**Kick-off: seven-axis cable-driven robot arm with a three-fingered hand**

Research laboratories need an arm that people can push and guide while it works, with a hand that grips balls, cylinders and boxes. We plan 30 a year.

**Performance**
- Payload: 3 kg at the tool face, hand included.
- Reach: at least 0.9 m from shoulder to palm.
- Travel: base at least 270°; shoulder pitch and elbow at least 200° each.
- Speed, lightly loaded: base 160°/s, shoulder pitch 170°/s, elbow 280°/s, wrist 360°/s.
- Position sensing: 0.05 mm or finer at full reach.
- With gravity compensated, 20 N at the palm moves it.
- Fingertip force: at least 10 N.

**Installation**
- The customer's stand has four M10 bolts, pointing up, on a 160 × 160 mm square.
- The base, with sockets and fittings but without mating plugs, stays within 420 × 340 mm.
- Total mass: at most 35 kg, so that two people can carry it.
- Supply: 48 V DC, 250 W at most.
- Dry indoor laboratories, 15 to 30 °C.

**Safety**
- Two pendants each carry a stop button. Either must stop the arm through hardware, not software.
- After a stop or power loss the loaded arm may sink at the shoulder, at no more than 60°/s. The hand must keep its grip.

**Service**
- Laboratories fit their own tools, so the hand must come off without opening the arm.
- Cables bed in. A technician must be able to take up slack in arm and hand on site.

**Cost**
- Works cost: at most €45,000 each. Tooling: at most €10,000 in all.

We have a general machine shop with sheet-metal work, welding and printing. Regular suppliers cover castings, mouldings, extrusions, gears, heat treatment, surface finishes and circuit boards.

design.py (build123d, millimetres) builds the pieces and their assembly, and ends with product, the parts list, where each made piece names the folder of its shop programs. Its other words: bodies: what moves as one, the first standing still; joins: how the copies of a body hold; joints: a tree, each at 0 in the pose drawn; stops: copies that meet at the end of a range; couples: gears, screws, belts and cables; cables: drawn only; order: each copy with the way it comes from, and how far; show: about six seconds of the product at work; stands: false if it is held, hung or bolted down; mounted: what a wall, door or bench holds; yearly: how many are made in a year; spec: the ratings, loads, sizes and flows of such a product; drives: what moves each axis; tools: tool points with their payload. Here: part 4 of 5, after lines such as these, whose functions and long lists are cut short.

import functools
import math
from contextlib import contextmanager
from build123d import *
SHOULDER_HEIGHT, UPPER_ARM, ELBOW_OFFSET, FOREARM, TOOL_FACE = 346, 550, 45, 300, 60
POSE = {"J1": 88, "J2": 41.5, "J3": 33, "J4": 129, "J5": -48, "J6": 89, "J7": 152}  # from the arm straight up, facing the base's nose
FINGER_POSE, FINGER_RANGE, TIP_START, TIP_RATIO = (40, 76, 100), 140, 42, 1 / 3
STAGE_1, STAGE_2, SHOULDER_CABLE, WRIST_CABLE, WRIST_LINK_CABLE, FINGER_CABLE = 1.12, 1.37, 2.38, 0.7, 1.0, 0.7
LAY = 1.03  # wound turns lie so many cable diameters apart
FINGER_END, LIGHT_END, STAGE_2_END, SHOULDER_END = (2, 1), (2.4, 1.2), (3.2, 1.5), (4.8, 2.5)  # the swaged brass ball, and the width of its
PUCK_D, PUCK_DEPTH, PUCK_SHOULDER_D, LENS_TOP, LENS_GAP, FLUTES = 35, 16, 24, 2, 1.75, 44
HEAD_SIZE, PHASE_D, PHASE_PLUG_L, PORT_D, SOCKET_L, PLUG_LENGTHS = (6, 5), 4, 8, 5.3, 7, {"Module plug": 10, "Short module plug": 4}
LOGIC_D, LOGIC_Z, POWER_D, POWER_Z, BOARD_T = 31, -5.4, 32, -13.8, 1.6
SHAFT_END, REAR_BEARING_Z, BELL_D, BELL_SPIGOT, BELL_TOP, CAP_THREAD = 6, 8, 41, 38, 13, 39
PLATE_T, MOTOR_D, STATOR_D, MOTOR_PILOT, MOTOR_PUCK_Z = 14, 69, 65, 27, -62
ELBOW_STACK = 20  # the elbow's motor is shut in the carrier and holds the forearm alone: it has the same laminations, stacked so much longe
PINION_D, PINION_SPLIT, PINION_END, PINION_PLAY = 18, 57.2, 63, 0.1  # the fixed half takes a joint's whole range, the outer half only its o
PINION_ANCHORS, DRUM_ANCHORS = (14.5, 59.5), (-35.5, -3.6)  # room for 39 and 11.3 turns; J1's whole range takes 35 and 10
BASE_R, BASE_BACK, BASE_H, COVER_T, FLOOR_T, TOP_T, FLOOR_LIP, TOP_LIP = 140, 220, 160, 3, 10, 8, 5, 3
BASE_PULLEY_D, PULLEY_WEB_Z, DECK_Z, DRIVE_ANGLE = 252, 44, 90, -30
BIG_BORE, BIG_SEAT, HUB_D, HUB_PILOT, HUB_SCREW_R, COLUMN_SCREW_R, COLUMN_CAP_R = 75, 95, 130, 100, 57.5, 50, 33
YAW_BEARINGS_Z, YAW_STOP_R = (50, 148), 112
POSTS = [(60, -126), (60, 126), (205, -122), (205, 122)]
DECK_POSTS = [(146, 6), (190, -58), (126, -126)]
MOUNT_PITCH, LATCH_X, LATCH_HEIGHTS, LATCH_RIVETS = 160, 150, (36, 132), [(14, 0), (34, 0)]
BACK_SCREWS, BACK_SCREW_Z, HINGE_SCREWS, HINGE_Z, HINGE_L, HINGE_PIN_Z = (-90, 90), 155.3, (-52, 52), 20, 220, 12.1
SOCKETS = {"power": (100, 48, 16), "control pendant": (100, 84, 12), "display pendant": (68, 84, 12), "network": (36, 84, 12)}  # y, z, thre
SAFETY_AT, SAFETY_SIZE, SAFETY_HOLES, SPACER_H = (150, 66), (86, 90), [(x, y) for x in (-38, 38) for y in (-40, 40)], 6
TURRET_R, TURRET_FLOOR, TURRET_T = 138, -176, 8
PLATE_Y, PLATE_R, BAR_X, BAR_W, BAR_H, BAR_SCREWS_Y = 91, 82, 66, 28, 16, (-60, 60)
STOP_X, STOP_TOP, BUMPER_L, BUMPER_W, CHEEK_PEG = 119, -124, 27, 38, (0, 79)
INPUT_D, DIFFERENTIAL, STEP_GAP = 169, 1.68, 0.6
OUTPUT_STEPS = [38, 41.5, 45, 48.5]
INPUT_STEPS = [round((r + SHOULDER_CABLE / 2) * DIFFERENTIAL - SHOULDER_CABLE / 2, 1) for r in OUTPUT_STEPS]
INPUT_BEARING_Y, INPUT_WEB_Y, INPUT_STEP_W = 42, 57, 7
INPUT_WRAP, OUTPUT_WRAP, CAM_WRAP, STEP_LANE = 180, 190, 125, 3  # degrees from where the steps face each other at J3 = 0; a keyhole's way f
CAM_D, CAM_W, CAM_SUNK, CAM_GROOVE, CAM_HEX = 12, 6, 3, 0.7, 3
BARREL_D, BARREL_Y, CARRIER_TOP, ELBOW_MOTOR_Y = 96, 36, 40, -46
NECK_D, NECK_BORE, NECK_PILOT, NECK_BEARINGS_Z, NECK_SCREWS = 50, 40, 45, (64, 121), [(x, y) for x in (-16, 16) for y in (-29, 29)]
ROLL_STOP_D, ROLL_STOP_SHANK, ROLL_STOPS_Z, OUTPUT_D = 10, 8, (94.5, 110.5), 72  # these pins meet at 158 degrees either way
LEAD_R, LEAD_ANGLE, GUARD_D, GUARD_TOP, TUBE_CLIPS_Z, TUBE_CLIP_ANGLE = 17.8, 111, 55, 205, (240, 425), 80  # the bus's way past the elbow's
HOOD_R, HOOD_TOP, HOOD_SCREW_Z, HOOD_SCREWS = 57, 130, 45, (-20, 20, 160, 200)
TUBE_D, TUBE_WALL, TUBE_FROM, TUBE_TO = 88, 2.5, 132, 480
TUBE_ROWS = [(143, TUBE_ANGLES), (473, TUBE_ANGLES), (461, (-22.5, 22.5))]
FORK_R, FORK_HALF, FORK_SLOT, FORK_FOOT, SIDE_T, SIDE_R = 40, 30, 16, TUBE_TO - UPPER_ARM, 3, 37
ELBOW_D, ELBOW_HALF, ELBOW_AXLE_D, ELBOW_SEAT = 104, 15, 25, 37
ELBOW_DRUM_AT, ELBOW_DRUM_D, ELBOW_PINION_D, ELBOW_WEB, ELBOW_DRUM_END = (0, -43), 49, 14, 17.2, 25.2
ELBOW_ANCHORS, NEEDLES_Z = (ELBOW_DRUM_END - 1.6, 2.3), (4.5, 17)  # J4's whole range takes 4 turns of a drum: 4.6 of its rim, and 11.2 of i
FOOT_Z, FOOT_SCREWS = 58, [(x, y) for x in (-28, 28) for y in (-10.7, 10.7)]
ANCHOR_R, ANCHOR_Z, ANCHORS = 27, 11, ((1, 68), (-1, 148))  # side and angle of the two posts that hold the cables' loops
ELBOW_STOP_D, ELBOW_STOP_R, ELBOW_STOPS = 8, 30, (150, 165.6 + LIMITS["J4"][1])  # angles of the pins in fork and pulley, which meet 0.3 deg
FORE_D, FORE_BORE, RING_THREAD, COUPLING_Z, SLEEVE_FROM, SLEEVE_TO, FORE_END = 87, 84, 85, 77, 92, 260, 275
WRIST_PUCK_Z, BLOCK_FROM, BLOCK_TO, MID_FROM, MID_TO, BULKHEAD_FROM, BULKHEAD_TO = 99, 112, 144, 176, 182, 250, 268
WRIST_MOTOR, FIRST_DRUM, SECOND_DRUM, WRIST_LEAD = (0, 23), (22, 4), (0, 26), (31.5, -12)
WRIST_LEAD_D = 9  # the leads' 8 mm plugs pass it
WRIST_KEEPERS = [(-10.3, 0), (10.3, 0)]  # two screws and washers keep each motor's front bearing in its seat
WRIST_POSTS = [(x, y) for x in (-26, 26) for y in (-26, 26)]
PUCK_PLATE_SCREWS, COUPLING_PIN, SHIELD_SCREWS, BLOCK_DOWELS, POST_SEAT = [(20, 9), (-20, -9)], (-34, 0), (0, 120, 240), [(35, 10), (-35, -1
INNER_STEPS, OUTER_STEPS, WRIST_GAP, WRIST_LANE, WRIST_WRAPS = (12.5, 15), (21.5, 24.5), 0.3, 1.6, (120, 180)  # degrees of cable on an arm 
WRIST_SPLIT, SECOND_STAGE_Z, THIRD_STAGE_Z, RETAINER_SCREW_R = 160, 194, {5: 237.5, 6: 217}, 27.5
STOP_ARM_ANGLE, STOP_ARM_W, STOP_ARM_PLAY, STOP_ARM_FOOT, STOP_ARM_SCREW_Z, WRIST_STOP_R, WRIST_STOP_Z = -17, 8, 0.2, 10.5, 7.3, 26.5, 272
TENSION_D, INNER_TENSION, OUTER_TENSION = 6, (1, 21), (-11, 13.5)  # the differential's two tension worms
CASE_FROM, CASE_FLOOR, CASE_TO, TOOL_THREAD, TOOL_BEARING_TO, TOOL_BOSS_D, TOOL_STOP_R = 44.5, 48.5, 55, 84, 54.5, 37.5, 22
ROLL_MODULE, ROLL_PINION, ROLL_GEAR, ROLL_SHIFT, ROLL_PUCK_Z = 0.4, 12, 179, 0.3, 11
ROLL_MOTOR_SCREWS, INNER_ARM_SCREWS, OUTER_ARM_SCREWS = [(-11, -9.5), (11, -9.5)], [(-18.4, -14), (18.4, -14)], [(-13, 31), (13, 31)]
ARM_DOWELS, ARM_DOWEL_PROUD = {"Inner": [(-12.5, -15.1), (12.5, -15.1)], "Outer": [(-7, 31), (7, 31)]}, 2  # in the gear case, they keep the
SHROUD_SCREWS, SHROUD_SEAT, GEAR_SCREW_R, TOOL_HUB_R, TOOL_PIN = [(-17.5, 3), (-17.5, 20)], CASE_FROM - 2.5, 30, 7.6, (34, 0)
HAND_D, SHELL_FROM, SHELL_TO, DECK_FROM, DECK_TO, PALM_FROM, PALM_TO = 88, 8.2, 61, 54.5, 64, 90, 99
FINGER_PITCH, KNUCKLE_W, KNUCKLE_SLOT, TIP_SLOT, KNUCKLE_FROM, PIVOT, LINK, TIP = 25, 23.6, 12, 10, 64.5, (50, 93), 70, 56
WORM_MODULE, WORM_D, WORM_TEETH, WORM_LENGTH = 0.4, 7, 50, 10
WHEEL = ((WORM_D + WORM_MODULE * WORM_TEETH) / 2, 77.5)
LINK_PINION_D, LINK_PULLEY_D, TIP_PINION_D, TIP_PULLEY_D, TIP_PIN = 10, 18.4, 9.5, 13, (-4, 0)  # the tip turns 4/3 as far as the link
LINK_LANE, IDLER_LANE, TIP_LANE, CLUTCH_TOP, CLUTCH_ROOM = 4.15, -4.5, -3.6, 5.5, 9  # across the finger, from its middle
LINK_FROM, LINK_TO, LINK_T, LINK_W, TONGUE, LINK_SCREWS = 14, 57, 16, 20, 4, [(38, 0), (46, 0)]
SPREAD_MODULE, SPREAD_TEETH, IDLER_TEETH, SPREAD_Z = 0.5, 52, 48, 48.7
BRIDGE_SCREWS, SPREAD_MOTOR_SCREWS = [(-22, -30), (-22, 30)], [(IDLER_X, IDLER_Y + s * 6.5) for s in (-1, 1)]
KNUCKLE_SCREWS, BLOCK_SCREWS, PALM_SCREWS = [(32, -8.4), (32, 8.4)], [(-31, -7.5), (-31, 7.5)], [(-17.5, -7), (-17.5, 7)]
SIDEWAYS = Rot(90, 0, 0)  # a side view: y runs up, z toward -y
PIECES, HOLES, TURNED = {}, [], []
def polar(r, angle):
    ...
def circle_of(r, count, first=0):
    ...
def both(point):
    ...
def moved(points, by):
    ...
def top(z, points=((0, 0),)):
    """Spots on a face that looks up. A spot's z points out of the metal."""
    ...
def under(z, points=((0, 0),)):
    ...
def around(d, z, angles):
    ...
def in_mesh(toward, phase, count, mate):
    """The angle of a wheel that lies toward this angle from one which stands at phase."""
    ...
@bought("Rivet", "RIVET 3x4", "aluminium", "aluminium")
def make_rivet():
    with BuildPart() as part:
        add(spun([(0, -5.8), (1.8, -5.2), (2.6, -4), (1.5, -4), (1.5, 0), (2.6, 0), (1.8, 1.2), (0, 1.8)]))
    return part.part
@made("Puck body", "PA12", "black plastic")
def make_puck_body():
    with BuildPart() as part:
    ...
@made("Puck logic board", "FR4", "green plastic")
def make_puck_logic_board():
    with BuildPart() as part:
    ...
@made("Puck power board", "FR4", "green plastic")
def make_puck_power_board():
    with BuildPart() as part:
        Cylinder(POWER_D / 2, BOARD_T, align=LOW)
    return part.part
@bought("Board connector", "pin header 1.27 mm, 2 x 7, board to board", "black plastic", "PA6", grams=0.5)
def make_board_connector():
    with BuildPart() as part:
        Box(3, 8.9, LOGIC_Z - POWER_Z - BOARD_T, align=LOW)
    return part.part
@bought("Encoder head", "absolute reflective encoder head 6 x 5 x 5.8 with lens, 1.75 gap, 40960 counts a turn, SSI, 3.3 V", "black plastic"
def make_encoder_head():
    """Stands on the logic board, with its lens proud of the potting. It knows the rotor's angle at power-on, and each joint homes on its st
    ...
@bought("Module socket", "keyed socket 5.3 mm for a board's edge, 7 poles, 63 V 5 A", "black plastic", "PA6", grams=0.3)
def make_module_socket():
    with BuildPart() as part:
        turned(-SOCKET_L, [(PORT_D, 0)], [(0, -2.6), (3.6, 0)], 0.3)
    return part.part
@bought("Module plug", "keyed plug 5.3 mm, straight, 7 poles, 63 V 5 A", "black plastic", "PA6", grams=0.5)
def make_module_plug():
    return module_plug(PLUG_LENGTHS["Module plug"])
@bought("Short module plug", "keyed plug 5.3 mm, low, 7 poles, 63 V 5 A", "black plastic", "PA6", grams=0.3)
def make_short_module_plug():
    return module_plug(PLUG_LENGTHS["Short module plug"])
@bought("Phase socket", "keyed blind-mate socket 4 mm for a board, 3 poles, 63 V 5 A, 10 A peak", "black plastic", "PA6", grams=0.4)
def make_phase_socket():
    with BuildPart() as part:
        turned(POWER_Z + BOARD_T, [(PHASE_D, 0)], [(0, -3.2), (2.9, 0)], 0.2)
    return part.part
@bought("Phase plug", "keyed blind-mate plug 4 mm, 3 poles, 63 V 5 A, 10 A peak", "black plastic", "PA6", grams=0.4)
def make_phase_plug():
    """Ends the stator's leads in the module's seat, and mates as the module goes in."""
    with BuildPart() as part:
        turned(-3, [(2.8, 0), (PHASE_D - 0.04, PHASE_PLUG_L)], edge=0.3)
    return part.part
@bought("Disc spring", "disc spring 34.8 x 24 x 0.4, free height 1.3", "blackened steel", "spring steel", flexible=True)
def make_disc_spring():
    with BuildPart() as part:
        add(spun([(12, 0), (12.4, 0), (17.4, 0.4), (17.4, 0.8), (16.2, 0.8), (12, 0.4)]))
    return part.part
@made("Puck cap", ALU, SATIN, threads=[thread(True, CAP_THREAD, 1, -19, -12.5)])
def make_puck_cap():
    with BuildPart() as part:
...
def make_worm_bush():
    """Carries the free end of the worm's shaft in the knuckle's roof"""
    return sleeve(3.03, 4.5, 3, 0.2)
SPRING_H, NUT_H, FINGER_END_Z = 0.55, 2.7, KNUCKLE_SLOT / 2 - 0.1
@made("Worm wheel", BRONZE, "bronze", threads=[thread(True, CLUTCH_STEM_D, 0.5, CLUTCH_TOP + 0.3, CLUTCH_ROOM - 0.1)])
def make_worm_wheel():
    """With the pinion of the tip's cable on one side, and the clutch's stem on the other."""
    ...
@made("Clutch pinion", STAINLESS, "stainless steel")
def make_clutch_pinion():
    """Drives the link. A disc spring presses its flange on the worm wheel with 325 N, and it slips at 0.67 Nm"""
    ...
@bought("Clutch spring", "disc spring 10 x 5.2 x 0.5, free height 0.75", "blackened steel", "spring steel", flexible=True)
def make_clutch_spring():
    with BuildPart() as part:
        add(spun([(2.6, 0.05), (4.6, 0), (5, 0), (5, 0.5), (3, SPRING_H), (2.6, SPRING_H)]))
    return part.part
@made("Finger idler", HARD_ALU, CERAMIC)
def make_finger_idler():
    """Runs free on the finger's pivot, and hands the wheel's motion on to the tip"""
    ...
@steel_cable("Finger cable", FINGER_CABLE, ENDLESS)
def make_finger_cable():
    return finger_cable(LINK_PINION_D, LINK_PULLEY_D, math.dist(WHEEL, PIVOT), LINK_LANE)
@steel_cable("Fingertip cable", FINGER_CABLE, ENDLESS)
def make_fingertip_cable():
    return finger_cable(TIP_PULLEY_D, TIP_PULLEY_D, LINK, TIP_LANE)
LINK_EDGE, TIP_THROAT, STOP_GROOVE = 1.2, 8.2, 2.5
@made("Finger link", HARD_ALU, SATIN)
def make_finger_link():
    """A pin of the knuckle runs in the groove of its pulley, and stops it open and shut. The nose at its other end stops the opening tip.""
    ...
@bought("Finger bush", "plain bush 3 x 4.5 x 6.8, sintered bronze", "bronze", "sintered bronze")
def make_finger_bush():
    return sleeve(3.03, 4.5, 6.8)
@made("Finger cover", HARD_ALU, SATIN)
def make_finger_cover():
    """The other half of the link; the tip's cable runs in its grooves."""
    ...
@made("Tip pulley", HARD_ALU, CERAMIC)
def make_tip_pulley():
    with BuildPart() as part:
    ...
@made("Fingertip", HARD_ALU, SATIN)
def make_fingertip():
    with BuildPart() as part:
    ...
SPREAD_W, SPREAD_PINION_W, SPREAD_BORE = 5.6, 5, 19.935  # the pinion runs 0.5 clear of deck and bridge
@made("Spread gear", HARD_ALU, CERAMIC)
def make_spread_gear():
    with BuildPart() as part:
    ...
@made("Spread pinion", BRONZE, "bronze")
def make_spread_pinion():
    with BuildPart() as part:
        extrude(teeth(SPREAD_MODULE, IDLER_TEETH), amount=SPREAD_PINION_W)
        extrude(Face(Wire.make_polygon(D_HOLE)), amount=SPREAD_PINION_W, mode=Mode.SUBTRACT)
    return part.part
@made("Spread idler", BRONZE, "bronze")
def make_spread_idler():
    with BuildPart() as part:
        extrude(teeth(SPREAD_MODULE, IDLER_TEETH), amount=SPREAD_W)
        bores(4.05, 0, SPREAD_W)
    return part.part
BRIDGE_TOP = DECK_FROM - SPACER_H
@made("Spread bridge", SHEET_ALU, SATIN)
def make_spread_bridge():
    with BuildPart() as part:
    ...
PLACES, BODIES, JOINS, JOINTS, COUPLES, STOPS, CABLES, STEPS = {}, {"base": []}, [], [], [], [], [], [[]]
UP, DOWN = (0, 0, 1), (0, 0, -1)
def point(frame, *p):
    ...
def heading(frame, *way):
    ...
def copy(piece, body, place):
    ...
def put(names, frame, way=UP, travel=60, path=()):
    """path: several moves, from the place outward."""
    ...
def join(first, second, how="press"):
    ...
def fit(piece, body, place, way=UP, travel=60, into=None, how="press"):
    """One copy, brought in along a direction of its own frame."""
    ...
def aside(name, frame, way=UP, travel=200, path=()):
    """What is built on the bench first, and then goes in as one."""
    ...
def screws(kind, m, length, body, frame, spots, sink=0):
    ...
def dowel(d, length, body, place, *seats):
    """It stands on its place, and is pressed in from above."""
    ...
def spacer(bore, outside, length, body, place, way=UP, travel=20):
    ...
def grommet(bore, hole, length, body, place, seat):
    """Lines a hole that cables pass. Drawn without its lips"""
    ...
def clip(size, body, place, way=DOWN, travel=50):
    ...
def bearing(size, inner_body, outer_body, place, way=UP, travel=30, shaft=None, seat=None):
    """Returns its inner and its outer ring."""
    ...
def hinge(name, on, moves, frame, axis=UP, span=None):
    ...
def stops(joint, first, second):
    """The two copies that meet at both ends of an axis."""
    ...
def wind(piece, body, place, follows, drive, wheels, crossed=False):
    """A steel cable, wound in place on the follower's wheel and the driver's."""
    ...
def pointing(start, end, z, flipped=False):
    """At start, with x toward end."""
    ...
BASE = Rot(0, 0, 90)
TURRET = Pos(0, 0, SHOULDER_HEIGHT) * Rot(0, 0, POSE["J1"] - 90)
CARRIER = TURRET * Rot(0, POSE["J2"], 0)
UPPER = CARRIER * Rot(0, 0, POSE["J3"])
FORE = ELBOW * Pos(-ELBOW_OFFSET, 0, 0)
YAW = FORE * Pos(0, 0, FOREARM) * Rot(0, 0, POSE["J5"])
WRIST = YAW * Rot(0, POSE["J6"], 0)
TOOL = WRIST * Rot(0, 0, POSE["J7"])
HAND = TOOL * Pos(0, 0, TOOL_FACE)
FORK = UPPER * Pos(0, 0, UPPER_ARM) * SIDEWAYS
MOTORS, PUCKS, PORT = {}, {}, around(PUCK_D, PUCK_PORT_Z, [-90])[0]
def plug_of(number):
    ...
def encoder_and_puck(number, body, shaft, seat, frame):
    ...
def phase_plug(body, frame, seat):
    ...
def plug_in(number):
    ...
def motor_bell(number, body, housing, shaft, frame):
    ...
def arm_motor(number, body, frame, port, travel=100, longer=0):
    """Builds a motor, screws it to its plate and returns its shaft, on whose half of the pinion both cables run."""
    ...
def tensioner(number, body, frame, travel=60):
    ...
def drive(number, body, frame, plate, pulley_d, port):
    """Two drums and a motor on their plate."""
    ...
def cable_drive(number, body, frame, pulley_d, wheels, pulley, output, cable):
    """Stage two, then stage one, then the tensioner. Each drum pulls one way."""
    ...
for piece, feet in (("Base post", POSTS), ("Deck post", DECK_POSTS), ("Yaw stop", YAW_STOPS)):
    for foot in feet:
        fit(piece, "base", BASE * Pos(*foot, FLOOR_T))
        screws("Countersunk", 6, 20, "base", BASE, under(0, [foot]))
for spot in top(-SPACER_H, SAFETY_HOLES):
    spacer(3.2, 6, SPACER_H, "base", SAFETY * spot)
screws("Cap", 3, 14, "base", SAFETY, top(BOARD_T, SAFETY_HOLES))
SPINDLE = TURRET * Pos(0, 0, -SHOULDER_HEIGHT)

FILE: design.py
with aside("spindle", SPINDLE, UP, 170):  # pressed together on the bench, where an anvil backs each ring; it is then screwed on from under the floor
    yaw_hub = fit("Yaw hub", "turret", SPINDLE)
    lower_ring, _ = bearing("6815", "base", "turret", BASE * Pos(0, 0, YAW_BEARINGS_Z[0]), DOWN, seat=yaw_hub)
    base_pulley = fit("Base pulley", "turret", SPINDLE * Pos(0, 0, PULLEY_WEB_Z), DOWN, 60)
    screws("Cap", 5, 14, "turret", SPINDLE, under(PULLEY_WEB_Z, circle_of(HUB_SCREW_R, 6, 30)))
    screws("Cap", 6, 6, "turret", SPINDLE, under(PULLEY_WEB_Z, [(-YAW_STOP_R, 0)]))
    with aside("column", BASE, DOWN, 130):
        column = fit("Column", "base", BASE, into=lower_ring)
        grommet(14, 18, 10, "base", BASE * around(60, 31, [0])[0], column)
    bearing("6815", "base", "turret", BASE * Pos(0, 0, YAW_BEARINGS_Z[1]), shaft=column, seat=yaw_hub)
    fit("Column cap", "base", BASE * Pos(0, 0, YAW_BEARINGS_Z[1] + 10))
    screws("Cap", 4, 12, "base", BASE, top(YAW_BEARINGS_Z[1] + 14, circle_of(COLUMN_CAP_R, 4)))
screws("Countersunk", 6, 20, "base", BASE, under(0, COLUMN_SCREWS))
with aside("base drive", BASE, UP, 170):
    base_wheels = drive(1, "base", BASE * DECK, fit("Drive deck", "base", BASE * DECK), BASE_PULLEY_D, 120)
screws("Cap", 6, 16, "base", BASE, top(DECK_Z + PLATE_T, DECK_POSTS), 7)
cable_drive(1, "base", BASE * DECK, BASE_PULLEY_D, base_wheels, base_pulley, "J1", "Base cable")
with aside("backplate", BASE * BACK, UP, 60):
    fit("Backplate", "base", BASE * BACK)
    fit("Backplate hinge", "base", BASE * BACK, DOWN)
    for y in HINGE_SCREWS:
        fit("Rivet", "base", BASE * BACK * Pos(y, HINGE_Z, COVER_T), UP, 10)
    for y, z, m in SOCKETS.values():
        PIECES[f"Thin nut M{m}"] = {"bought": f"ISO4035 M{m}x{1.5 if m == 16 else 1}"}
        fit("Power socket" if m == 16 else "Signal socket", "base", BASE * BACK * Pos(y, z, COVER_T), UP, 20)
        fit(f"Thin nut M{m}", "base", BASE * BACK * Pos(y, z, -m / 2), DOWN, 20)
for spot in top(FLOOR_T + 1, HINGE_FEET):  # on the thin leaf, spacers give the screws length to stretch
    spacer(3.2, 6, 4, "base", BASE * spot)
    screws("Button", 3, 10, "base", BASE, [spot * Pos(0, 0, 4)])
top_plate = fit("Top plate", "base", BASE * Pos(0, 0, BASE_H - TOP_T))
screws("Countersunk", 6, 20, "base", BASE, top(BASE_H, POSTS))
with aside("tensioner cap", BASE, UP, 20):
    fit("Tensioner cap", "base", BASE * Pos(*CAP_AT, BASE_H))
    fit("Cap ring", "base", BASE * Pos(*CAP_AT, BASE_H + CAP_RING_Z), DOWN, 10, top_plate)
screws("Button", 3, 10, "base", BASE * BACK, top(COVER_T, [(y, BACK_SCREW_Z) for y in BACK_SCREWS]))
fit("Base cover", "base", BASE, (-1, 0, 0), 380)
for latch in LATCHES:
    fit("Latch", "base", BASE * latch, UP, 20)
    for spot in top(1, LATCH_RIVETS):
        fit("Rivet", "base", BASE * latch * spot, UP, 16)

# ---------------------------------------------------------------- turret, differential, J2 and J3
TURRET_DECK = TURRET * Pos(0, 0, TURRET_FLOOR)
with aside("turret floor", TURRET, UP, 40):
    turret_floor = fit("Turret floor", "turret", TURRET_DECK)
    for at in both((STOP_X, 0)):
        fit("Stop post", "turret", TURRET_DECK * Pos(*at))
        screws("Countersunk", 6, 20, "turret", TURRET_DECK, under(-TURRET_T, [at]))
screws("Countersunk", 5, 16, "turret", TURRET_DECK, top(0, circle_of(HUB_SCREW_R, 6, 30)))
for s in (-1, 1):
    with aside(f"cross bar {(3 + s) // 2}", TURRET, UP, 60):
        bar = fit("Cross bar", "turret", TURRET_DECK * Pos(s * BAR_X, 0))
        for turn in (0, 180):
            dowel(4, 16, "turret", TURRET_DECK * Pos(s * BAR_X, 0) * Rot(0, 0, turn) * SIDEWAYS * Pos(0, BAR_H / 2, PLATE_Y - 8), bar)
    screws("Cap", 6, 16, "turret", TURRET_DECK * Pos(s * BAR_X, 0), top(BAR_H, BAR_FEET), 6.5)
FLANKS = {2: SIDEWAYS, 3: Rot(0, 0, 180) * SIDEWAYS}
PLATES = {n: TURRET * flank * Pos(0, 0, PLATE_Y) for n, flank in FLANKS.items()}
BARREL = CARRIER * Rot(0, 0, 180) * SIDEWAYS
MOTOR_4 = BARREL * Pos(0, 0, ELBOW_MOTOR_Y)
side_plates, shoulder_wheels, inputs = {}, {}, {}


def side_plate(number):
    with aside(f"side {number}", PLATES[number], UP, 200):
        side_plates[number] = fit("Side plate", "turret", PLATES[number])
        grommet(24, 32, PLATE_T, "turret", PLATES[number] * Pos(*WIRING_HOLES[1]), side_plates[number])
        fit("Cable clamp", "turret", PLATES[number] * Pos(*CLAMP_AT), UP, 20, side_plates[number], "glue")
        bearing("6815", "carrier", "turret", PLATES[number], DOWN, shaft="Carrier-1", seat=side_plates[number])
        shoulder_wheels[number] = drive(number, "turret", PLATES[number], side_plates[number], INPUT_D, 90)
    screws("Cap", 5, 16, "turret", PLATES[number], top(PLATE_T, BAR_SCREWS), 5.5)


side_plate(2)
with aside("differential", PLATES[3], UP, 270 + ELBOW_STACK):
    carrier = fit("Carrier", "carrier", BARREL)
    arm_motor(4, "carrier", MOTOR_4, 0, 70, ELBOW_STACK)
    tensioner(4, "carrier", MOTOR_4, 140)
    neck = fit("Neck", "carrier", CARRIER)
    screws("Cap", 5, 16, "carrier", CARRIER, top(CARRIER_TOP + 10, NECK_SCREWS))
    _, lower_ring = bearing("6810", "carrier", "upper arm", CARRIER * Pos(0, 0, NECK_BEARINGS_Z[0]), UP, 80, shaft=neck)
    for z in ROLL_STOPS_Z:
        fit("Stop pin", "carrier", CARRIER * around(NECK_D - 0.4, z, [0])[0], UP, 12, neck)
    output = fit("Output pulley", "upper arm", UPPER, UP, 90, lower_ring)  # a forked anvil, slid in over the neck's flange, backs that ring for this press and the next
    bearing("6810", "carrier", "upper arm", CARRIER * Pos(0, 0, NECK_BEARINGS_Z[1]), UP, 40, shaft=neck, seat=output)
    fit("Neck nut", "carrier", CARRIER * Pos(0, 0, NECK_TOP), UP, 30)
    fit("Lead guard", "carrier", CARRIER * Rot(0, 0, LEAD_ANGLE), UP, 100, neck, "glue")
    for z in ROLL_STOPS_Z:
        dowel(ROLL_STOP_D, 10, "upper arm", UPPER * around(OUTPUT_D - 20, z, [180])[0], output)
    spacer(4.3, 16, 2, "upper arm", UPPER * around(OUTPUT_D, KEEPER_Z, [180])[0])
    screws("Button", 4, 8, "upper arm", UPPER, around(OUTPUT_D + 4, KEEPER_Z, [180]))
    for number, flank in FLANKS.items():
        name, place = f"input {number}", CARRIER * flank * Rot(0, 0, -POSE["J3"] / DIFFERENTIAL)
        hinge(name, "carrier", name, place)
        COUPLES.append({"follows": name, "drive": "J3", "ratio": -1 / DIFFERENTIAL, "cable": True})
        with aside(name, place, UP, 80):
            inputs[number] = fit("Input pulley" if number == 2 else "Second input pulley", name, place)
            bearing("3815", "carrier", name, place * Pos(0, 0, INPUT_BEARING_Y), UP, 60, shaft=carrier, seat=inputs[number])
            for spot in [cam for cam, (user, _) in zip(CAMS, LEVELS) if user == number]:
                fit("Cam lock", name, place * spot, UP, 20)
                screws("Cap", 3, 10, name, place, [spot * Pos(0, 0, CAM_HEX)], CAM_HEX - 0.5)
        fit("Trunnion spacer", "carrier", place * Pos(0, 0, INPUT_WEB_Y))
    fit("Hood", "carrier", CARRIER, UP, 130)
    screws("Countersunk", 3, 8, "carrier", CARRIER, around(2 * HOOD_R, HOOD_SCREW_Z, HOOD_SCREWS))
side_plate(3)
# Motors 2 and 3 each turn with both J2 and J3. A couple names one drive, so each is listed with one of the two
for number, output_axis in ((2, "J2"), (3, "input 3")):
    cable_drive(number, "turret", PLATES[number], INPUT_D, shoulder_wheels[number], inputs[number], output_axis, "Shoulder cable")

# ---------------------------------------------------------------- upper arm and J4
PULLEY_4 = FORE * SIDEWAYS
ELBOW_DRUMS = {"a": FORK * Pos(*ELBOW_DRUM_AT) * Rot(0, 0, 90), "b": FORK * Pos(*ELBOW_DRUM_AT) * Rot(0, 180, 0)}
with aside("upper arm", UPPER, UP, 100):
    fork = fit("Elbow fork", "upper arm", FORK)
    with aside("elbow output", FORK, (1, 0.6, 0), 130):
        elbow_pulley = fit("Elbow pulley", "forearm", PULLEY_4)
        for s, a in ANCHORS:
            spot = (top, under)[s < 0](s * (ELBOW_HALF - 7), moved([polar(ANCHOR_R, a)], J4_AT))[0]
            spacer(3.2, 6, 4, "forearm", PULLEY_4 * spot)
            spacer(3.2, 9, 0.8, "forearm", PULLEY_4 * spot * Pos(0, 0, 4))
            screws("Button", 3, 10, "forearm", PULLEY_4, [spot * Pos(0, 0, 4.8)])
        dowel(ELBOW_STOP_D, 20, "forearm", PULLEY_4 * top(-5.5, PULLEY_STOP)[0], elbow_pulley)
    with aside("elbow axle", PULLEY_4, UP, 60):
        axle = fit("Elbow axle", "forearm", PULLEY_4 * Pos(*J4_AT), into=elbow_pulley)
        grommet(8, 12, 3, "forearm", PULLEY_4 * Pos(*J4_AT) * around(16, 0, [150])[0], axle)
    for spot in top(FORK_SLOT, [J4_AT]) + under(-FORK_SLOT, [J4_AT]):
        bearing("6805", "forearm", "upper arm", FORK * spot, shaft=axle, seat=fork)
    dowel(ELBOW_STOP_D, 20, "upper arm", FORK * top(FORK_SLOT - 7, FORK_STOP)[0], fork)  # it reaches into the pulley's recess; the elbow plate then covers it
    for side, place in ELBOW_DRUMS.items():
        name = f"elbow drum {side}"
        hinge(name, "upper arm", name, ELBOW_DRUMS["a"], DOWN)
        COUPLES.append({"follows": name, "drive": "J4", "ratio": -(ELBOW_D + STAGE_2) / (ELBOW_PINION_D + STAGE_2), "cable": True})
        with aside(name, place, UP, 50):
            drum = fit("Elbow drum", name, place)
            for z in NEEDLES_Z:
                fit("Needle bearing", name, place * Pos(0, 0, z), UP, 30, drum)
        if side == "a":
            fit("Thrust washer", "upper arm", place * Pos(0, 0, -0.25), DOWN, 40)
    drum_axle = fit("Drum axle", "upper arm", FORK * Pos(*ELBOW_DRUM_AT, -FORK_HALF), UP, 64)
    for place in ELBOW_DRUMS.values():
        fit("Thrust washer", "upper arm", place * Pos(0, 0, ELBOW_DRUM_END + 0.05), UP, 10)
    for piece, way, spots in (("Right elbow plate", UP, top(FORK_HALF + SIDE_T, SIDE_SCREWS)), ("Left elbow plate", DOWN, under(-FORK_HALF - SIDE_T, SIDE_SCREWS))):
        fit(piece, "upper arm", FORK, way, 30, drum_axle)
        screws("Countersunk", 3, 8, "upper arm", FORK, spots)
    with aside("tube", UPPER, DOWN, 60):
        tube = fit("Upper arm tube", "upper arm", UPPER)
        for z, way in zip(TUBE_CLIPS_Z, (DOWN, UP)):
            fit("Lead clip", "upper arm", UPPER * Rot(0, 0, TUBE_CLIP_ANGLE) * Pos(0, 0, z), way, 120, tube, "glue")
    for z, angles in TUBE_ROWS[1:]:
        screws("Countersunk", 2.5, 8, "upper arm", UPPER, around(TUBE_D, z, angles))
screws("Countersunk", 2.5, 8, "upper arm", UPPER, around(TUBE_D, *TUBE_ROWS[0]))
COUPLES.append({"follows": "rotor 4", "drive": "elbow drum b", "ratio": (ELBOW_DRUM_D + STAGE_1) / (PINION_D + STAGE_1), "cable": True})
fit("Elbow foot", "forearm", FORE)
fit("Coupling ring", "forearm", FORE)
COUPLING = FORE * Pos(0, 0, COUPLING_Z)
with aside("coupling plate", FORE, UP, 40):
    coupling_plate = fit("Coupling plate", "forearm", COUPLING)
    fit("Bus socket", "forearm", COUPLING, UP, 20, coupling_plate, "glue")
    dowel(4, 20, "forearm", COUPLING * Pos(*COUPLING_PIN, -4.8), coupling_plate)
screws("Countersunk", 5, 30, "forearm", COUPLING, top(0, FOOT_SCREWS))

# ---------------------------------------------------------------- wrist: J5, J6 and J7
CENTRE = FORE * Pos(0, 0, FOREARM)
STEM, PITCH_SIDE, ROLL = YAW * Rot(0, 0, STOP_ARM_ANGLE), WRIST * SIDEWAYS, WRIST * Pos(*ROLL_AT)
WRIST_DRIVES = {5: FORE * WRIST_SIDES[0], 6: FORE * WRIST_SIDES[1]}
PUCK_PLATE_Z = WRIST_PUCK_Z - PUCK_DEPTH - 0.8 - 2.5


def loose_half(body, place, way=UP, travel=20):
    half = fit("Wrist pinion", body, place, way, travel)
    screws("Set", 3, 3, body, place, WRIST_PINION_SCREWS, 0.015)
    return half

with aside("wrist", FORE, UP, 40):
    motor_block = fit("Motor block", "forearm", FORE)
    shafts, halves, second_halves, third_halves, first_drums, second_drums, top_rings = {}, {}, {}, {}, {}, {}, {}
    for n, frame in WRIST_DRIVES.items():
        rotor, place = f"rotor {n}", frame * Pos(*WRIST_MOTOR)
        hinge(rotor, "forearm", rotor, place)
        inner, _ = bearing("688", rotor, "forearm", place * Pos(0, 0, BLOCK_TO - 5), seat=motor_block)
        for spot in top(BLOCK_TO, WRIST_KEEPERS):
            spacer(2.2, 6, 0.5, "forearm", place * spot)
        screws("Cap", 2, 5, "forearm", place, top(BLOCK_TO + 0.5, WRIST_KEEPERS))
        shafts[n] = fit("Wrist motor shaft", rotor, place, UP, 50, inner)
        halves[n] = [loose_half(rotor, place * Pos(0, 0, WRIST_SPLIT)), shafts[n]]
        MOTORS[n] = [fit("Wrist stator", "forearm", place * Pos(0, 0, BLOCK_TO - 30.5), DOWN, 40, motor_block, "glue"),
                     fit("Wrist rotor", rotor, place * Pos(0, 0, BLOCK_TO - 29), DOWN, 40, shafts[n], "glue")]
    with aside("wrist base", FORE, DOWN, 40):
        wrist_base = fit("Wrist base", "forearm", FORE)
        for n, frame in WRIST_DRIVES.items():
            bearing("686", f"rotor {n}", "forearm", frame * Pos(*WRIST_MOTOR, WRIST_PUCK_Z + REAR_BEARING_Z), shaft=shafts[n], seat=wrist_base)
            phase_plug("forearm", frame * Pos(*WRIST_MOTOR, WRIST_PUCK_Z), wrist_base)
        for spot in top(BLOCK_FROM - 5, BLOCK_DOWELS):
            dowel(3, 10, "forearm", FORE * spot, wrist_base)
    for spot in top(BLOCK_TO - POST_SEAT, WRIST_POSTS):
        spacer(4.3, 8, round(MID_FROM - BLOCK_TO + 2 * POST_SEAT), "forearm", FORE * spot, UP, 70)
    with aside("middle plate", FORE, UP, 50):
        middle = fit("Middle plate", "forearm", FORE)
        grommet(5.4, WRIST_LEAD_D, MID_TO - MID_FROM, "forearm", FORE * Pos(*WRIST_LEAD, MID_FROM), middle)
        for n, frame in WRIST_DRIVES.items():
            name, place = f"first drum {n}", frame * Pos(*FIRST_DRUM)
            hinge(name, "forearm", name, place)
            inner, _ = bearing("6702", name, "forearm", place * Pos(0, 0, MID_TO - 4), seat=middle)
            first_drums[n] = fit("First wrist drum", name, place, DOWN, 40, inner)
            _, outer = bearing("685", name, "forearm", place * Pos(0, 0, BLOCK_TO - 5), DOWN, shaft=first_drums[n])
            join(outer, motor_block, "glue")
            second_halves[n] = [loose_half(name, place * Pos(0, 0, SECOND_STAGE_Z)), first_drums[n]]
        for n, frame in WRIST_DRIVES.items():
            name, place = f"second drum {n}", frame * Pos(*SECOND_DRUM)
            hinge(name, "forearm", name, place)
            inner, _ = bearing("685", name, "forearm", place * Pos(0, 0, MID_TO - 5), seat=middle)
            with aside(name, place, UP, 90):
                second_drums[n] = fit("Second wrist drum", name, place, into=inner)
                lower = second_drums[n] if n == 6 else loose_half(name, place * Pos(0, 0, THIRD_STAGE_Z[n]) * Rot(180, 0, 0), DOWN, 40)
                third_halves[n] = [loose_half(name, place * Pos(0, 0, THIRD_STAGE_Z[n]), UP, 40), lower]
                _, top_rings[n] = bearing("685", name, "forearm", place * Pos(0, 0, BULKHEAD_FROM), shaft=second_drums[n])
    for at in WRIST_POSTS:
        fit("Wrist post", "forearm", FORE * Pos(*at, MID_TO - POST_SEAT))
        screws("Cap", 4, 90, "forearm", FORE, under(COUPLING_Z, [at]), 23)
    for n, frame in WRIST_DRIVES.items():
        encoder_and_puck(n, "forearm", shafts[n], wrist_base, frame * Pos(*WRIST_MOTOR, WRIST_PUCK_Z))
    for n in WRIST_DRIVES:
        plug_in(n)
    with aside("puck plate", FORE, DOWN, 30):
        puck_plate = fit("Puck plate", "forearm", FORE * Pos(0, 0, PUCK_PLATE_Z))
        fit("Bus plug", "forearm", COUPLING, DOWN, 20, puck_plate, "glue")
    screws("Button", 3, 6, "forearm", FORE, under(PUCK_PLATE_Z, PUCK_PLATE_SCREWS))
    with aside("wrist differential", FORE, UP, 100):
        bulkhead = fit("Bulkhead", "forearm", FORE)
        for ring in top_rings.values():
            join(ring, bulkhead, "glue")
        with aside("outer input", YAW, UP, 60):
            inner, _ = bearing("3807", "outer input", "forearm", YAW * Pos(0, 0, BULKHEAD_FACE - 10), seat=bulkhead)
            fit("Bearing retainer", "forearm", FORE * Pos(0, 0, BULKHEAD_TO), UP, 10)
            outer_input = fit("Outer wrist input", "outer input", YAW * Rot(0, 0, POSE["J6"]), UP, 60, inner)
            clip(35, "outer input", YAW * Pos(0, 0, BULKHEAD_FACE - 11.55))
            rings = [bearing("6704", "inner input", "outer input", YAW * Pos(0, 0, z), way, seat=outer_input)[0] for z, way in ((OUTER_FOOT, DOWN), (-26, UP))]
        screws("Cap", 2, 5, "forearm", FORE, top(BULKHEAD_TO + 1, RETAINER_SCREWS))
        inner_input = fit("Inner wrist input", "inner input", YAW * Rot(0, 0, -POSE["J6"]), UP, 80, rings[0])
        join(inner_input, rings[1])
        inner_pulley = fit("Inner wrist pulley", "inner input", YAW, DOWN, 40, inner_input)
        rings = [bearing("6702", "yaw link", "inner input", YAW * Pos(0, 0, z), way, seat=seat)[0] for z, way, seat in ((STEM_FOOT, DOWN, inner_pulley), (INNER_BEARING_Z, UP, inner_input))]
        stem = fit("Yaw stem", "yaw link", STEM, UP, 100, rings[0])
        join(stem, rings[1])
        clip(15, "yaw link", YAW * Pos(0, 0, STEM_FOOT - 1.05), DOWN, 15)
        pitch_pin = fit("Pitch pin", "yaw link", YAW * SIDEWAYS, UP, 50, stem)
    screws("Cap", 4, 16, "forearm", FORE, top(BULKHEAD_TO, WRIST_POSTS), 10)
    for name, ratio in (("outer input", 1), ("inner input", -1)):
        hinge(name, "yaw link", name, YAW)
        COUPLES.append({"follows": name, "drive": "J6", "ratio": ratio, "cable": True})
    # Motors 5 and 6 each turn with both J5 and J6, and are each listed with one of the two
    for n, output_axis, pulley in ((5, "J5", outer_input), (6, "inner input", inner_pulley)):
        frame, first, second = WRIST_DRIVES[n], f"first drum {n}", f"second drum {n}"
        for k in (0, 1):
            wind("Third wrist cable", "forearm", frame * pointing(SECOND_DRUM, (0, 0), THIRD_STAGE_Z[n], k), second, output_axis, (third_halves[n][k], pulley))
            wind("Second wrist cable", "forearm", frame * pointing(FIRST_DRUM, SECOND_DRUM, SECOND_STAGE_Z, k), first, second, (second_halves[n][k], second_drums[n]))
            wind("First wrist cable", "forearm", frame * pointing(WRIST_MOTOR, FIRST_DRUM, WRIST_SPLIT, k), f"rotor {n}", first, (halves[n][k], first_drums[n]))
    fit("Sleeve", "forearm", FORE, UP, 230)
    shield = fit("Wiring shield", "forearm", FORE, UP, 60)
    screws("Countersunk", 2.5, 6, "forearm", FORE, around(FORE_D, SLEEVE_TO + 4, SHIELD_SCREWS))
    stop_pin = dowel(2.5, 10, "forearm", FORE * around(2 * WRIST_STOP_R, WRIST_STOP_Z, [WRIST_STOP_ANGLE])[0], shield)
    stops("J5", fit("Stop arm", "yaw link", STEM * SIDEWAYS, (0, 1, 0), 45), stop_pin)
    screws("Cap", 4, 10, "yaw link", STEM, around(2 * STOP_ARM_BACK, STOP_ARM_SCREW_Z, [0]))
    for side, z, way, back, worm_at, lock in (("Inner", INNER_FACES[0], UP, DOWN, top(INNER_FACES[0], [INNER_TENSION]), INNER_LOCK),
                                              ("Outer", -INNER_FACES[0] - 4, DOWN, UP, under(-OUTER_FACES[0], [OUTER_TENSION]), OUTER_LOCK)):
        with aside(f"{side.lower()} pitch arm", PITCH_SIDE, way, 50):
            arm = fit(f"{side} pitch arm", "pitch link", PITCH_SIDE)
            for spot in top(CASE_FROM + ARM_DOWEL_PROUD - 6, ARM_DOWELS[side]):
                dowel(2, 6, "pitch link", WRIST * spot, arm)
            bearing("6702", "yaw link", "pitch link", PITCH_SIDE * Pos(0, 0, z), back, seat=arm, shaft=pitch_pin)
            fit(f"{side} tension worm", "pitch link", PITCH_SIDE * worm_at[0], UP, 20)
            screws("Set", 3, 6, "pitch link", PITCH_SIDE, lock, 0.015)
    hinge("rotor 7", "pitch link", "rotor 7", ROLL)
    with aside("gear case", WRIST, UP, 80):
        gear_case = fit("Gear case", "pitch link", WRIST)
        with aside("motor 7", WRIST, DOWN, 30):
            roll_housing = fit("Roll motor housing", "pitch link", ROLL)
            inner, _ = bearing("686", "rotor 7", "pitch link", ROLL * Pos(0, 0, CASE_FROM - 2), seat=roll_housing)
            roll_shaft = fit("Roll motor shaft", "rotor 7", ROLL, DOWN, 40, inner)
            MOTORS[7] = [fit("Roll stator", "pitch link", ROLL * Pos(0, 0, CASE_FROM - 19.5), DOWN, 30, roll_housing, "glue"),
                         fit("Roll rotor", "rotor 7", ROLL * Pos(0, 0, CASE_FROM - 18.5), DOWN, 30, roll_shaft, "glue")]
            motor_bell(7, "pitch link", roll_housing, roll_shaft, ROLL * Pos(0, 0, ROLL_PUCK_Z) * Rot(0, 0, -135))
            roll_pinion = fit("Roll pinion", "rotor 7", ROLL * Rot(0, 0, in_mesh(-90, POSE["J7"], ROLL_GEAR, ROLL_PINION)), UP, 20, roll_shaft)
        screws("Countersunk", 2.5, 10, "pitch link", ROLL, top(CASE_FLOOR + 2, ROLL_MOTOR_SCREWS))
        inner, _ = bearing("3804", "hand", "pitch link", WRIST * Pos(0, 0, CASE_FROM), DOWN, seat=gear_case)
        tool_hub = fit("Tool hub", "hand", TOOL, DOWN, 20, inner)
        grommet(4, 10, 8, "hand", TOOL * Pos(0, 0, CASE_FROM - 0.5), tool_hub)
        stop_pin = dowel(3, 8, "pitch link", WRIST * Pos(0, TOOL_STOP_R, CASE_FROM + 0.2), gear_case)
        for place in (WRIST, WRIST * Pos(0, sum(y for _, y in SHROUD_SCREWS)) * Rot(0, 0, 180)):
            fit("Shroud", "pitch link", place, DOWN, 30)
            screws("Cap", 2, 5, "pitch link", place, under(SHROUD_SEAT, SHROUD_SCREWS))
    screws("Countersunk", 3, 10, "pitch link", WRIST, top(CASE_FLOOR, INNER_ARM_SCREWS + OUTER_ARM_SCREWS))
    with aside("tool plate", TOOL, UP, 30):
        tool_plate = fit("Tool plate", "hand", TOOL)
        roll_gear = fit("Roll gear", "hand", TOOL * Pos(0, 0, GEAR_FROM), DOWN, 20)
        screws("Countersunk", 3, 10, "hand", TOOL, top(TOOL_FACE, circle_of(GEAR_SCREW_R, 4, 45)))
        dowel(3, 12, "hand", TOOL * Pos(*TOOL_PIN, TOOL_FACE - 4.5), tool_plate)
        stops("J7", dowel(3, 10, "hand", TOOL * Pos(0, -TOOL_STOP_R, TOOL_FACE - 10.2), tool_plate), stop_pin)
        fit("Bus socket", "hand", HAND, UP, 20, tool_plate, "glue")
    screws("Countersunk", 2.5, 16, "hand", TOOL, top(TOOL_FACE, circle_of(TOOL_HUB_R, 3)))
COUPLES.append({"follows": "rotor 7", "drive": "J7", "ratio": -ROLL_GEAR / ROLL_PINION, "between": [roll_pinion, roll_gear]})

# ---------------------------------------------------------------- hand
KNUCKLES = {1: ("knuckle 1", HAND * Pos(*SPREAD_AXES[0])), 2: ("knuckle 2", HAND * Pos(*SPREAD_AXES[1])), 3: ("hand", HAND)}
FINGER_ANGLES = dict(zip((1, 3, 2), FINGER_POSE))
SPREAD_MOTOR_AT = HAND * Pos(*IDLERS[0], BRIDGE_TOP - 3)
HAND_BOARD = HAND * Pos(0, 0, 8.5)
FINGER_MOTORS = {}
hinge("spread", "hand", "knuckle 1", KNUCKLES[1][1], UP, (0, 180))
hinge("spread 2", "hand", "knuckle 2", KNUCKLES[2][1])

def finger(n):
    body, frame = KNUCKLES[n]
    side = frame * SIDEWAYS
    link = side * Pos(*PIVOT) * Rot(0, 0, FINGER_ANGLES[n])
    tip = link * Pos(LINK, 0) * Rot(0, 0, TIP_START + FINGER_ANGLES[n] * TIP_RATIO)
    link_body, tip_body, wheel_body, worm_body, idler_body = f"finger {n}", f"fingertip {n}", f"worm wheel {n}", f"worm {n}", f"finger idler {n}"
    wheel_at = side * Pos(*WHEEL)
    hinge(link_body, body, link_body, link, UP, (-FINGER_ANGLES[n], FINGER_RANGE - FINGER_ANGLES[n]))
    hinge(idler_body, link_body, idler_body, link)
    hinge(tip_body, link_body, tip_body, tip)
    hinge(wheel_body, body, wheel_body, wheel_at)
    hinge(worm_body, body, worm_body, frame)
    knuckle = fit("Knuckle", body, frame)
    fit("Worm bush", body, frame * Pos(0, 0, WORM_POCKET_TOP + 0.2), UP, 10, knuckle)
    with aside(f"finger motor {n}", frame, DOWN, 60):
        face = frame * Pos(0, 0, FINGER_MOTOR_TOP)
        FINGER_MOTORS[n] = [copy("Finger motor", body, face), copy("Finger motor shaft", worm_body, face)]
        put(FINGER_MOTORS[n], frame)
        fit("Thrust bearing", body, face * Pos(0, 0, 0.05), UP, 30)
        worm = fit("Worm", worm_body, frame * Pos(0, 0, WHEEL[1]), UP, 25)
        screws("Set", 2, 2, worm_body, frame * Pos(0, 0, WHEEL[1]), [WORM_SCREW * Pos(0, 0, SHAFT_FLAT + 2.05 - WORM_ROOT)])
        fit("Thrust bearing", body, frame * Pos(0, 0, WHEEL[1] + WORM_LENGTH / 2 + 0.05), UP, 10)
    join(FINGER_MOTORS[n][0], knuckle, "glue")
    with aside(f"clutch {n}", wheel_at, path=[(1.5, 0, 0), (0, 30, 0)]):
        wheel = fit("Worm wheel", wheel_body, wheel_at)
        pinion = fit("Clutch pinion", wheel_body, wheel_at, UP, 10)  # it slips only in a grasp, and is listed with the wheel
        fit("Clutch spring", wheel_body, wheel_at * Pos(0, 0, CLUTCH_TOP), UP, 10)
        PIECES["Thin nut M5"] = {"bought": "ISO4035 M5x0.5"}
        fit("Thin nut M5", wheel_body, wheel_at * Pos(0, 0, CLUTCH_TOP + SPRING_H), UP, 10)
    dowel(3, 22, body, wheel_at * Pos(0, 0, KNUCKLE_W / 2 - 22.1), knuckle)
    with aside(f"link {n}", link, (1, 0, 0), 40):
        inner_link = fit("Finger link", link_body, link)
        for x in (0, LINK):
            fit("Finger bush", link_body, link * Pos(x, 0, 0.05 - TONGUE / 2), UP, 20, inner_link)
    idler = fit("Finger idler", idler_body, link, (0, -1, 0), 40)
    dowel(3, 20, body, side * Pos(*PIVOT, -10), knuckle)
    dowel(3, 6, body, side * Pos(*LINK_STOP[0], FINGER_END_Z - STOP_GROOVE + 0.2), knuckle)
    with aside(f"fingertip {n}", link, (1, 0, 0), 30):
        fingertip = fit("Fingertip", tip_body, tip)
        pulley = fit("Tip pulley", tip_body, tip * Pos(0, 0, -TIP_SLOT / 2), (-1, 0, 0), 20)
        dowel(2, 6, tip_body, tip * under(-TONGUE / 2 - 0.5, [TIP_PIN])[0], fingertip, pulley)
    dowel(3, 18, tip_body, tip * Pos(0, 0, -9), fingertip)
    wind("Finger cable", body, side * pointing(WHEEL, PIVOT, 0), wheel_body, link_body, (pinion, inner_link))
    COUPLES.append({"follows": idler_body, "drive": wheel_body, "ratio": (TIP_PINION_D + FINGER_CABLE) / (TIP_PULLEY_D + FINGER_CABLE) - (LINK_PINION_D + FINGER_CABLE) / (LINK_PULLEY_D + FINGER_CABLE), "cable": True})
    wind("Fingertip cable", link_body, link, tip_body, idler_body, (pulley, idler))
    fit("Finger cover", link_body, link, DOWN, 20)
    screws("Cap", 2, 10, link_body, link, under(-LINK_W / 2, LINK_SCREWS), 2.2)
    for z, way in ((KNUCKLE_W / 2 - 0.8, UP), (-KNUCKLE_W / 2, DOWN)):
        fit("Knuckle inlay", body, side * Pos(0, 0, z), way, 10, knuckle, "glue")
    COUPLES.append({"follows": worm_body, "drive": wheel_body, "ratio": WORM_TEETH, "between": [worm, wheel]})
    return knuckle


with aside("hand", HAND, UP, 30):
    hand_deck = fit("Hand deck", "hand", HAND)
    rings = {n: [bearing("6704", KNUCKLES[n][0], "hand", KNUCKLES[n][1] * Pos(0, 0, DECK_TO - z), seat=hand_deck)[0] for z in (8, 4)] for n in (1, 2)}
    knuckles = {}
    for spot in top(DECK_TO, KNUCKLE_SCREWS):
        spacer(3.2, 6, 0.5, "hand", HAND * spot)
    for n in KNUCKLES:
        with aside(f"finger {n}", HAND, UP, 160):
            knuckles[n] = finger(n)
        for ring in rings.get(n, ()):
            join(ring, knuckles[n])
    screws("Cap", 3, 14, "hand", HAND, under(DECK_FROM, KNUCKLE_SCREWS))
    centres, counts, phases = [SPREAD_AXES[0], *IDLERS, SPREAD_AXES[1]], [SPREAD_TEETH, IDLER_TEETH, IDLER_TEETH, SPREAD_TEETH], [0]
    for k in range(3):
        toward = math.degrees(math.atan2(centres[k + 1][1] - centres[k][1], centres[k + 1][0] - centres[k][0]))
        phases.append(in_mesh(toward, phases[k], counts[k], counts[k + 1]))
    TRAIN = [HAND * Pos(*c, SPREAD_Z) * Rot(0, 0, a) for c, a in zip(centres, phases)]
    gears = [fit("Spread gear", KNUCKLES[n][0], TRAIN[k], DOWN, 40, knuckles[n]) for n, k in ((1, 0), (2, 3))]
    dowel(4, 12, "hand", HAND * under(DECK_FROM + 6.1, IDLERS[1:])[0], hand_deck)
    idler = fit("Spread idler", "spread idler", TRAIN[2], DOWN, 40)
    for spot in top(BRIDGE_TOP, BRIDGE_SCREWS):
        spacer(3.2, 6, SPACER_H, "hand", HAND * spot, DOWN)
    with aside("spread motor", HAND, DOWN, 40):
        SPREAD_DRIVE = [copy("Spread motor", "hand", SPREAD_MOTOR_AT), copy("Spread motor shaft", "spread pinion", TRAIN[1] * Pos(0, 0, BRIDGE_TOP - 3 - 14.9 - SPREAD_Z))]
        put(SPREAD_DRIVE, HAND)
        fit("Spread bridge", "hand", HAND * Pos(0, 0, BRIDGE_TOP), UP, 20)
        screws("Countersunk", 2, 6, "hand", HAND, top(BRIDGE_TOP, SPREAD_MOTOR_SCREWS))
        spread_pinion = fit("Spread pinion", "spread pinion", TRAIN[1] * Pos(0, 0, (SPREAD_W - SPREAD_PINION_W) / 2), UP, 20, SPREAD_DRIVE[1], "glue")
    screws("Cap", 3, 14, "hand", HAND, under(BRIDGE_TOP - 3, BRIDGE_SCREWS))
    with aside("palm", HAND, (-1, 0, 0), 80):
        fit("Palm", "hand", HAND)
        fit("Palm block", "hand", HAND, DOWN, 30)
        screws("Cap", 3, 25, "hand", HAND, under(DECK_TO, PALM_SCREWS), 6)
    screws("Cap", 3, 30, "hand", HAND, top(PALM_FROM, BLOCK_SCREWS), 3.2)
    fit("Hand shell", "hand", HAND, DOWN, 70)
    with aside("hand base", HAND, DOWN, 40):
        hand_base = fit("Hand base", "hand", HAND)
        fit("Hand ring", "hand", HAND, UP, 30)
        fit("Bus plug", "hand", HAND, DOWN, 20, hand_base, "glue")
        for spot in top(-5, HAND_BOARD_HOLES):
            spacer(3.2, 6, 5, "hand", HAND_BOARD * spot)
        fit("Hand board", "hand", HAND_BOARD, UP, 20)
        for spot in top(BOARD_T, HAND_BOARD_HOLES):
            spacer(3.2, 6, 0.5, "hand", HAND_BOARD * spot)
        screws("Cap", 3, 10, "hand", HAND_BOARD, top(BOARD_T + 0.5, HAND_BOARD_HOLES))
    screws("Cap", 3, 60, "hand", HAND, under(0, TIES), 3.2)
hinge("spread pinion", "hand", "spread pinion", TRAIN[1])
hinge("spread idler", "hand", "spread idler", TRAIN[2])
COUPLES += [{"follows": "spread pinion", "drive": "spread", "ratio": -SPREAD_TEETH / IDLER_TEETH, "between": [spread_pinion, gears[0]]},
            {"follows": "spread idler", "drive": "spread pinion", "ratio": -1, "between": [idler, spread_pinion]},
            {"follows": "spread 2", "drive": "spread idler", "ratio": -IDLER_TEETH / SPREAD_TEETH, "between": [gears[1], idler]}]

# ---------------------------------------------------------------- covers and bumpers
for number, frame in PLATES.items():
    fit("Cheek cover", "turret", frame, UP, 130, side_plates[number], "snap")
for turn in (0, 180):
    frame = TURRET * Rot(0, 0, turn)
    fit("Low cover", "turret", frame, UP, 80, turret_floor, "snap")
    fit("Bumper", "turret", frame * Pos(STOP_X, 0, STOP_TOP), UP, 40)
    screws("Button", 6, 16, "turret", frame, top(STOP_TOP + 6, [(STOP_X, 0)]))


# ================================================================ cables that are drawn along their way
def lay(d, finish, *stretches):
    """A cable through stretches of (body, frame, points); a point may give its direction too."""
    stops = [(body, Vector(point(frame, *p[:3])), heading(frame, *p[3:]) if p[3:] else None) for body, frame, points in stretches for p in points]
    through = []
    for k, (body, at, way) in enumerate(stops):
        legs = [(b[1] - a[1]).normalized() for a, b in zip(stops[max(k - 1, 0):k + 1], stops[max(k - 1, 0) + 1:k + 2])]
        through.append([body, list(at), way or [round(v, 4) for v in sum(legs, Vector()).normalized()]])
    CABLES.append({"d": d, "finish": finish, "through": through})


def wrap(r, start, end, z, to_z=None, centre=(0, 0)):
    """Points round z from one angle to another."""
    count, way = max(round(abs(end - start) / 45), 1), math.copysign(1, end - start)
    angles = [start + (end - start) * k / count for k in range(count + 1)]
    return [(*moved([polar(r, a)], centre)[0], z + ((to_z or z) - z) * k / count, *polar(way, a + 90), 0) for k, a in enumerate(angles)]


def from_keyhole(r, start, end, z, to_z=None):
    """A shoulder cable, from its ball, out along its slot and round a step of r."""
    way, sunk_r = math.copysign(1, end - start), r - SHOULDER_END[0] / 2
    clear = start + way * 1.25 * math.degrees(math.acos(sunk_r / (r + SHOULDER_CABLE / 2)))
    return [(*polar(sunk_r, start), z, *polar(way, start + 90), 0), *wrap(r + SHOULDER_CABLE / 2, clear, end, z, to_z)]


def backward(points):
    return [(*p[:3], *(-v for v in p[3:])) for p in points[::-1]]


# A differential's cable leaves a step of one pulley, and crosses the gap on to a step of the other, 12 degrees either side of where they face each other.
for r_output, r_input, (number, way) in zip(OUTPUT_STEPS, INPUT_STEPS, LEVELS):
    facing, rolled, half = 180 * number - 90, 90 - POSE["J3"] / DIFFERENTIAL, SHOULDER_CABLE / 2
    lane, cam, lifted = r_output + STEP_GAP + STEP_LANE, rolled + way * CAM_WRAP, r_input - CAM_SUNK + CAM_D / 2 - CAM_GROOVE + half
    on_input = [*from_keyhole(r_input, rolled + way * INPUT_WRAP, cam + way * 18, lane), (*polar(lifted, cam), lane, *polar(-way, cam + 90), 0), *wrap(r_input + half, cam - way * 18, 90 + way * 12, lane, r_output + half)]
    lay(SHOULDER_CABLE, "stainless steel", ("upper arm", CARRIER, from_keyhole(r_output, facing + POSE["J3"] + way * OUTPUT_WRAP, facing + way * 12, r_input + STEP_GAP + STEP_LANE, r_input + half)),
        (f"input {number}", CARRIER * FLANKS[number], backward(on_input)))
for name, steps, turn in (("inner input", INNER_STEPS, 0), ("outer input", OUTER_STEPS, 180)):
    for step, way in zip(steps, (1, -1)):
        r, lane, pitched = step + WRIST_LINK_CABLE / 2, step + WRIST_GAP + WRIST_LANE, POSE["J6"] * (1 if turn else -1)
        lay(WRIST_LINK_CABLE, "stainless steel", ("pitch link", YAW * Rot(0, 0, turn) * SIDEWAYS, wrap(r, way * WRIST_WRAPS[0] + pitched - 90, way * 12 - 90, lane, r)),
            (name, YAW * Rot(0, 0, turn) * Rot(180, 0, 0), wrap(r, 90 + way * 12, 90 + way * WRIST_WRAPS[1] - pitched, r, lane)))
TO_PIVOT = math.degrees(math.atan2(PIVOT[1] - WHEEL[1], PIVOT[0] - WHEEL[0]))
ASIDE = math.degrees(math.acos((TIP_PINION_D - TIP_PULLEY_D) / 2 / math.dist(WHEEL, PIVOT)))
for n, (_, frame) in KNUCKLES.items():  # from the worm wheel's pinion round the idler. Drawn without its spare turn on each
    on_pinion = wrap((TIP_PINION_D + FINGER_CABLE) / 2, TO_PIVOT + 180, TO_PIVOT + ASIDE, IDLER_LANE, centre=WHEEL), wrap((TIP_PINION_D + FINGER_CABLE) / 2, TO_PIVOT - ASIDE, TO_PIVOT - 180, IDLER_LANE, centre=WHEEL)
    lay(FINGER_CABLE, "stainless steel", (f"worm wheel {n}", frame * SIDEWAYS, on_pinion[0]),
        (f"finger idler {n}", frame * SIDEWAYS, wrap((TIP_PULLEY_D + FINGER_CABLE) / 2, TO_PIVOT + ASIDE, TO_PIVOT - ASIDE, IDLER_LANE, centre=PIVOT)), (f"worm wheel {n}", frame * SIDEWAYS, on_pinion[1]))

PINION_R, ELBOW_DRUM_R, ELBOW_PINION_R, ELBOW_R = (PINION_D + STAGE_1) / 2, (ELBOW_DRUM_D + STAGE_1) / 2, (ELBOW_PINION_D + STAGE_2) / 2, (ELBOW_D + STAGE_2) / 2
TO_DRUM = math.degrees(math.atan2(ELBOW_DRUM_AT[1], -ELBOW_OFFSET)) % 360
CROSSING = math.degrees(math.acos((ELBOW_R + ELBOW_PINION_R) / math.dist(J4_AT, ELBOW_DRUM_AT)))
for side, (s, post_angle), seat_z, (motor_turns, turns, second_turns) in zip("ab", ANCHORS, PINION_ANCHORS, ((26, 1.25, 3.6), (3.75, 3.5, 1.1))):
    drum, start = f"elbow drum {side}", 90 + 90 * s
    # stage one: from the pinion, through the hollow neck and up the tube; the two leave it 10.7 apart, and at most 12.1 from the middle
    pinion = wrap(PINION_R, 180 - start - s * 360 * motor_turns, 180 - start, ELBOW_MOTOR_Y + seat_z, ELBOW_MOTOR_Y + seat_z + s * LAY * STAGE_1 * motor_turns)
    drum_turns = wrap(ELBOW_DRUM_R, start, start - s * 360 * turns, s * (ELBOW_ANCHORS[0] - LAY * STAGE_1 * turns), s * ELBOW_ANCHORS[0], ELBOW_DRUM_AT)
    run = heading(Pos(), *(Vector(point(FORK, *drum_turns[0][:3])) - Vector(point(BARREL, *pinion[-1][:3]))).normalized())
    leave, arrive = Vector(point(BARREL, *pinion[-1][:3])) + Vector(run) * 12, Vector(point(FORK, *drum_turns[0][:3])) - Vector(run) * 30
    lay(STAGE_1, "stainless steel", ("rotor 4", BARREL, pinion), ("carrier", Pos(), [(*leave, *run)]), ("upper arm", Pos(), [(*arrive, *run)]), (drum, FORK, drum_turns))
    # stage two: from the drum's pinion round the elbow's pulley to its post. It is folded double, and one strand is drawn
    leaves = s * (ELBOW_ANCHORS[1] + 2 * LAY * STAGE_2 * second_turns)
    meets = TO_DRUM + s * CROSSING
    end = meets + s * (s * (post_angle - POSE["J4"] - meets) % 360)
    lay(STAGE_2, "stainless steel", (drum, FORK, wrap(ELBOW_PINION_R, meets + 180 + s * 360 * second_turns, meets + 180, s * ELBOW_ANCHORS[1], leaves, ELBOW_DRUM_AT)),
        ("forearm", FORK, wrap(ELBOW_R, meets, end - s * 6, leaves, s * ANCHOR_Z, J4_AT) + [(*moved([polar(r, end)], J4_AT)[0], s * ANCHOR_Z) for r in (ELBOW_R - 5, ANCHOR_R + 4)]))


# Supply: 48 V, 5.2 A peak, from a mains unit outside, through the power socket to the safety board; the controller keeps the motors' draw under its 250 W.
#   A 6.3 A fuse, a soft start and a relay pass it to the bus. The relay's coil runs through both pendants' stop buttons and a watchdog, and the pendant's key resets it.
#   Dropped, the relay shorts the bus through 0.22 ohm: the motors brake, and the loaded arm sinks on to its bumpers at under 1 rad/s.
#   From 53 V a chopper burns up to 120 W that the motors give back. Pendants: 12 V 0.2 A and CAN from the same board.
# Bus: 48 V and CAN in one four-core cable, with a plug of its own on the safety board for each of drive modules 1 to 4 and for the wrist.
#   In the wrist it parts at the coupling's plug for modules 5, 6 and 7 and the tool socket.
# Each drive module makes its own 12 V and 3.3 V, reads its encoder head, and drives its motor's three phases through the phase plug (3.3 A, 10 A peak).
# Tensioner solenoids, 48 V 42 mA: outputs of modules 1, 2 and 3; the elbow's is on module 3. The robot has no brakes or fans.
# Hand: 48 V, up to 1.4 A, from the tool socket to the hand board, which fuses it, makes 3.3 V and a motor rail of 24 V 2.5 A from it, drives the four motors,
#   and reads their currents and Hall sensors. A finger stalled at its peak takes 0.55 A of that rail, and 1 A in its phases; closed, its worm holds it without current.
BUS, WRIST_BUS, THIN_BUS, PHASES, HAND_LEAD, COIL_LEAD, SHEATH = 4, 3, 2.4, 2.4, 2, 1.2, "black rubber"


def into_puck(number, off=0, reach=0):
    """To the back of a module's plug, straight from so far behind it; a solenoid's lead lies above the bus."""
    body, frame, _ = PUCKS[number]
    return body, frame * PORT, [(-off, 0, PLUG_LENGTHS[plug_of(number)] + behind, *DOWN) for behind in sorted({reach, 0}, reverse=True)]
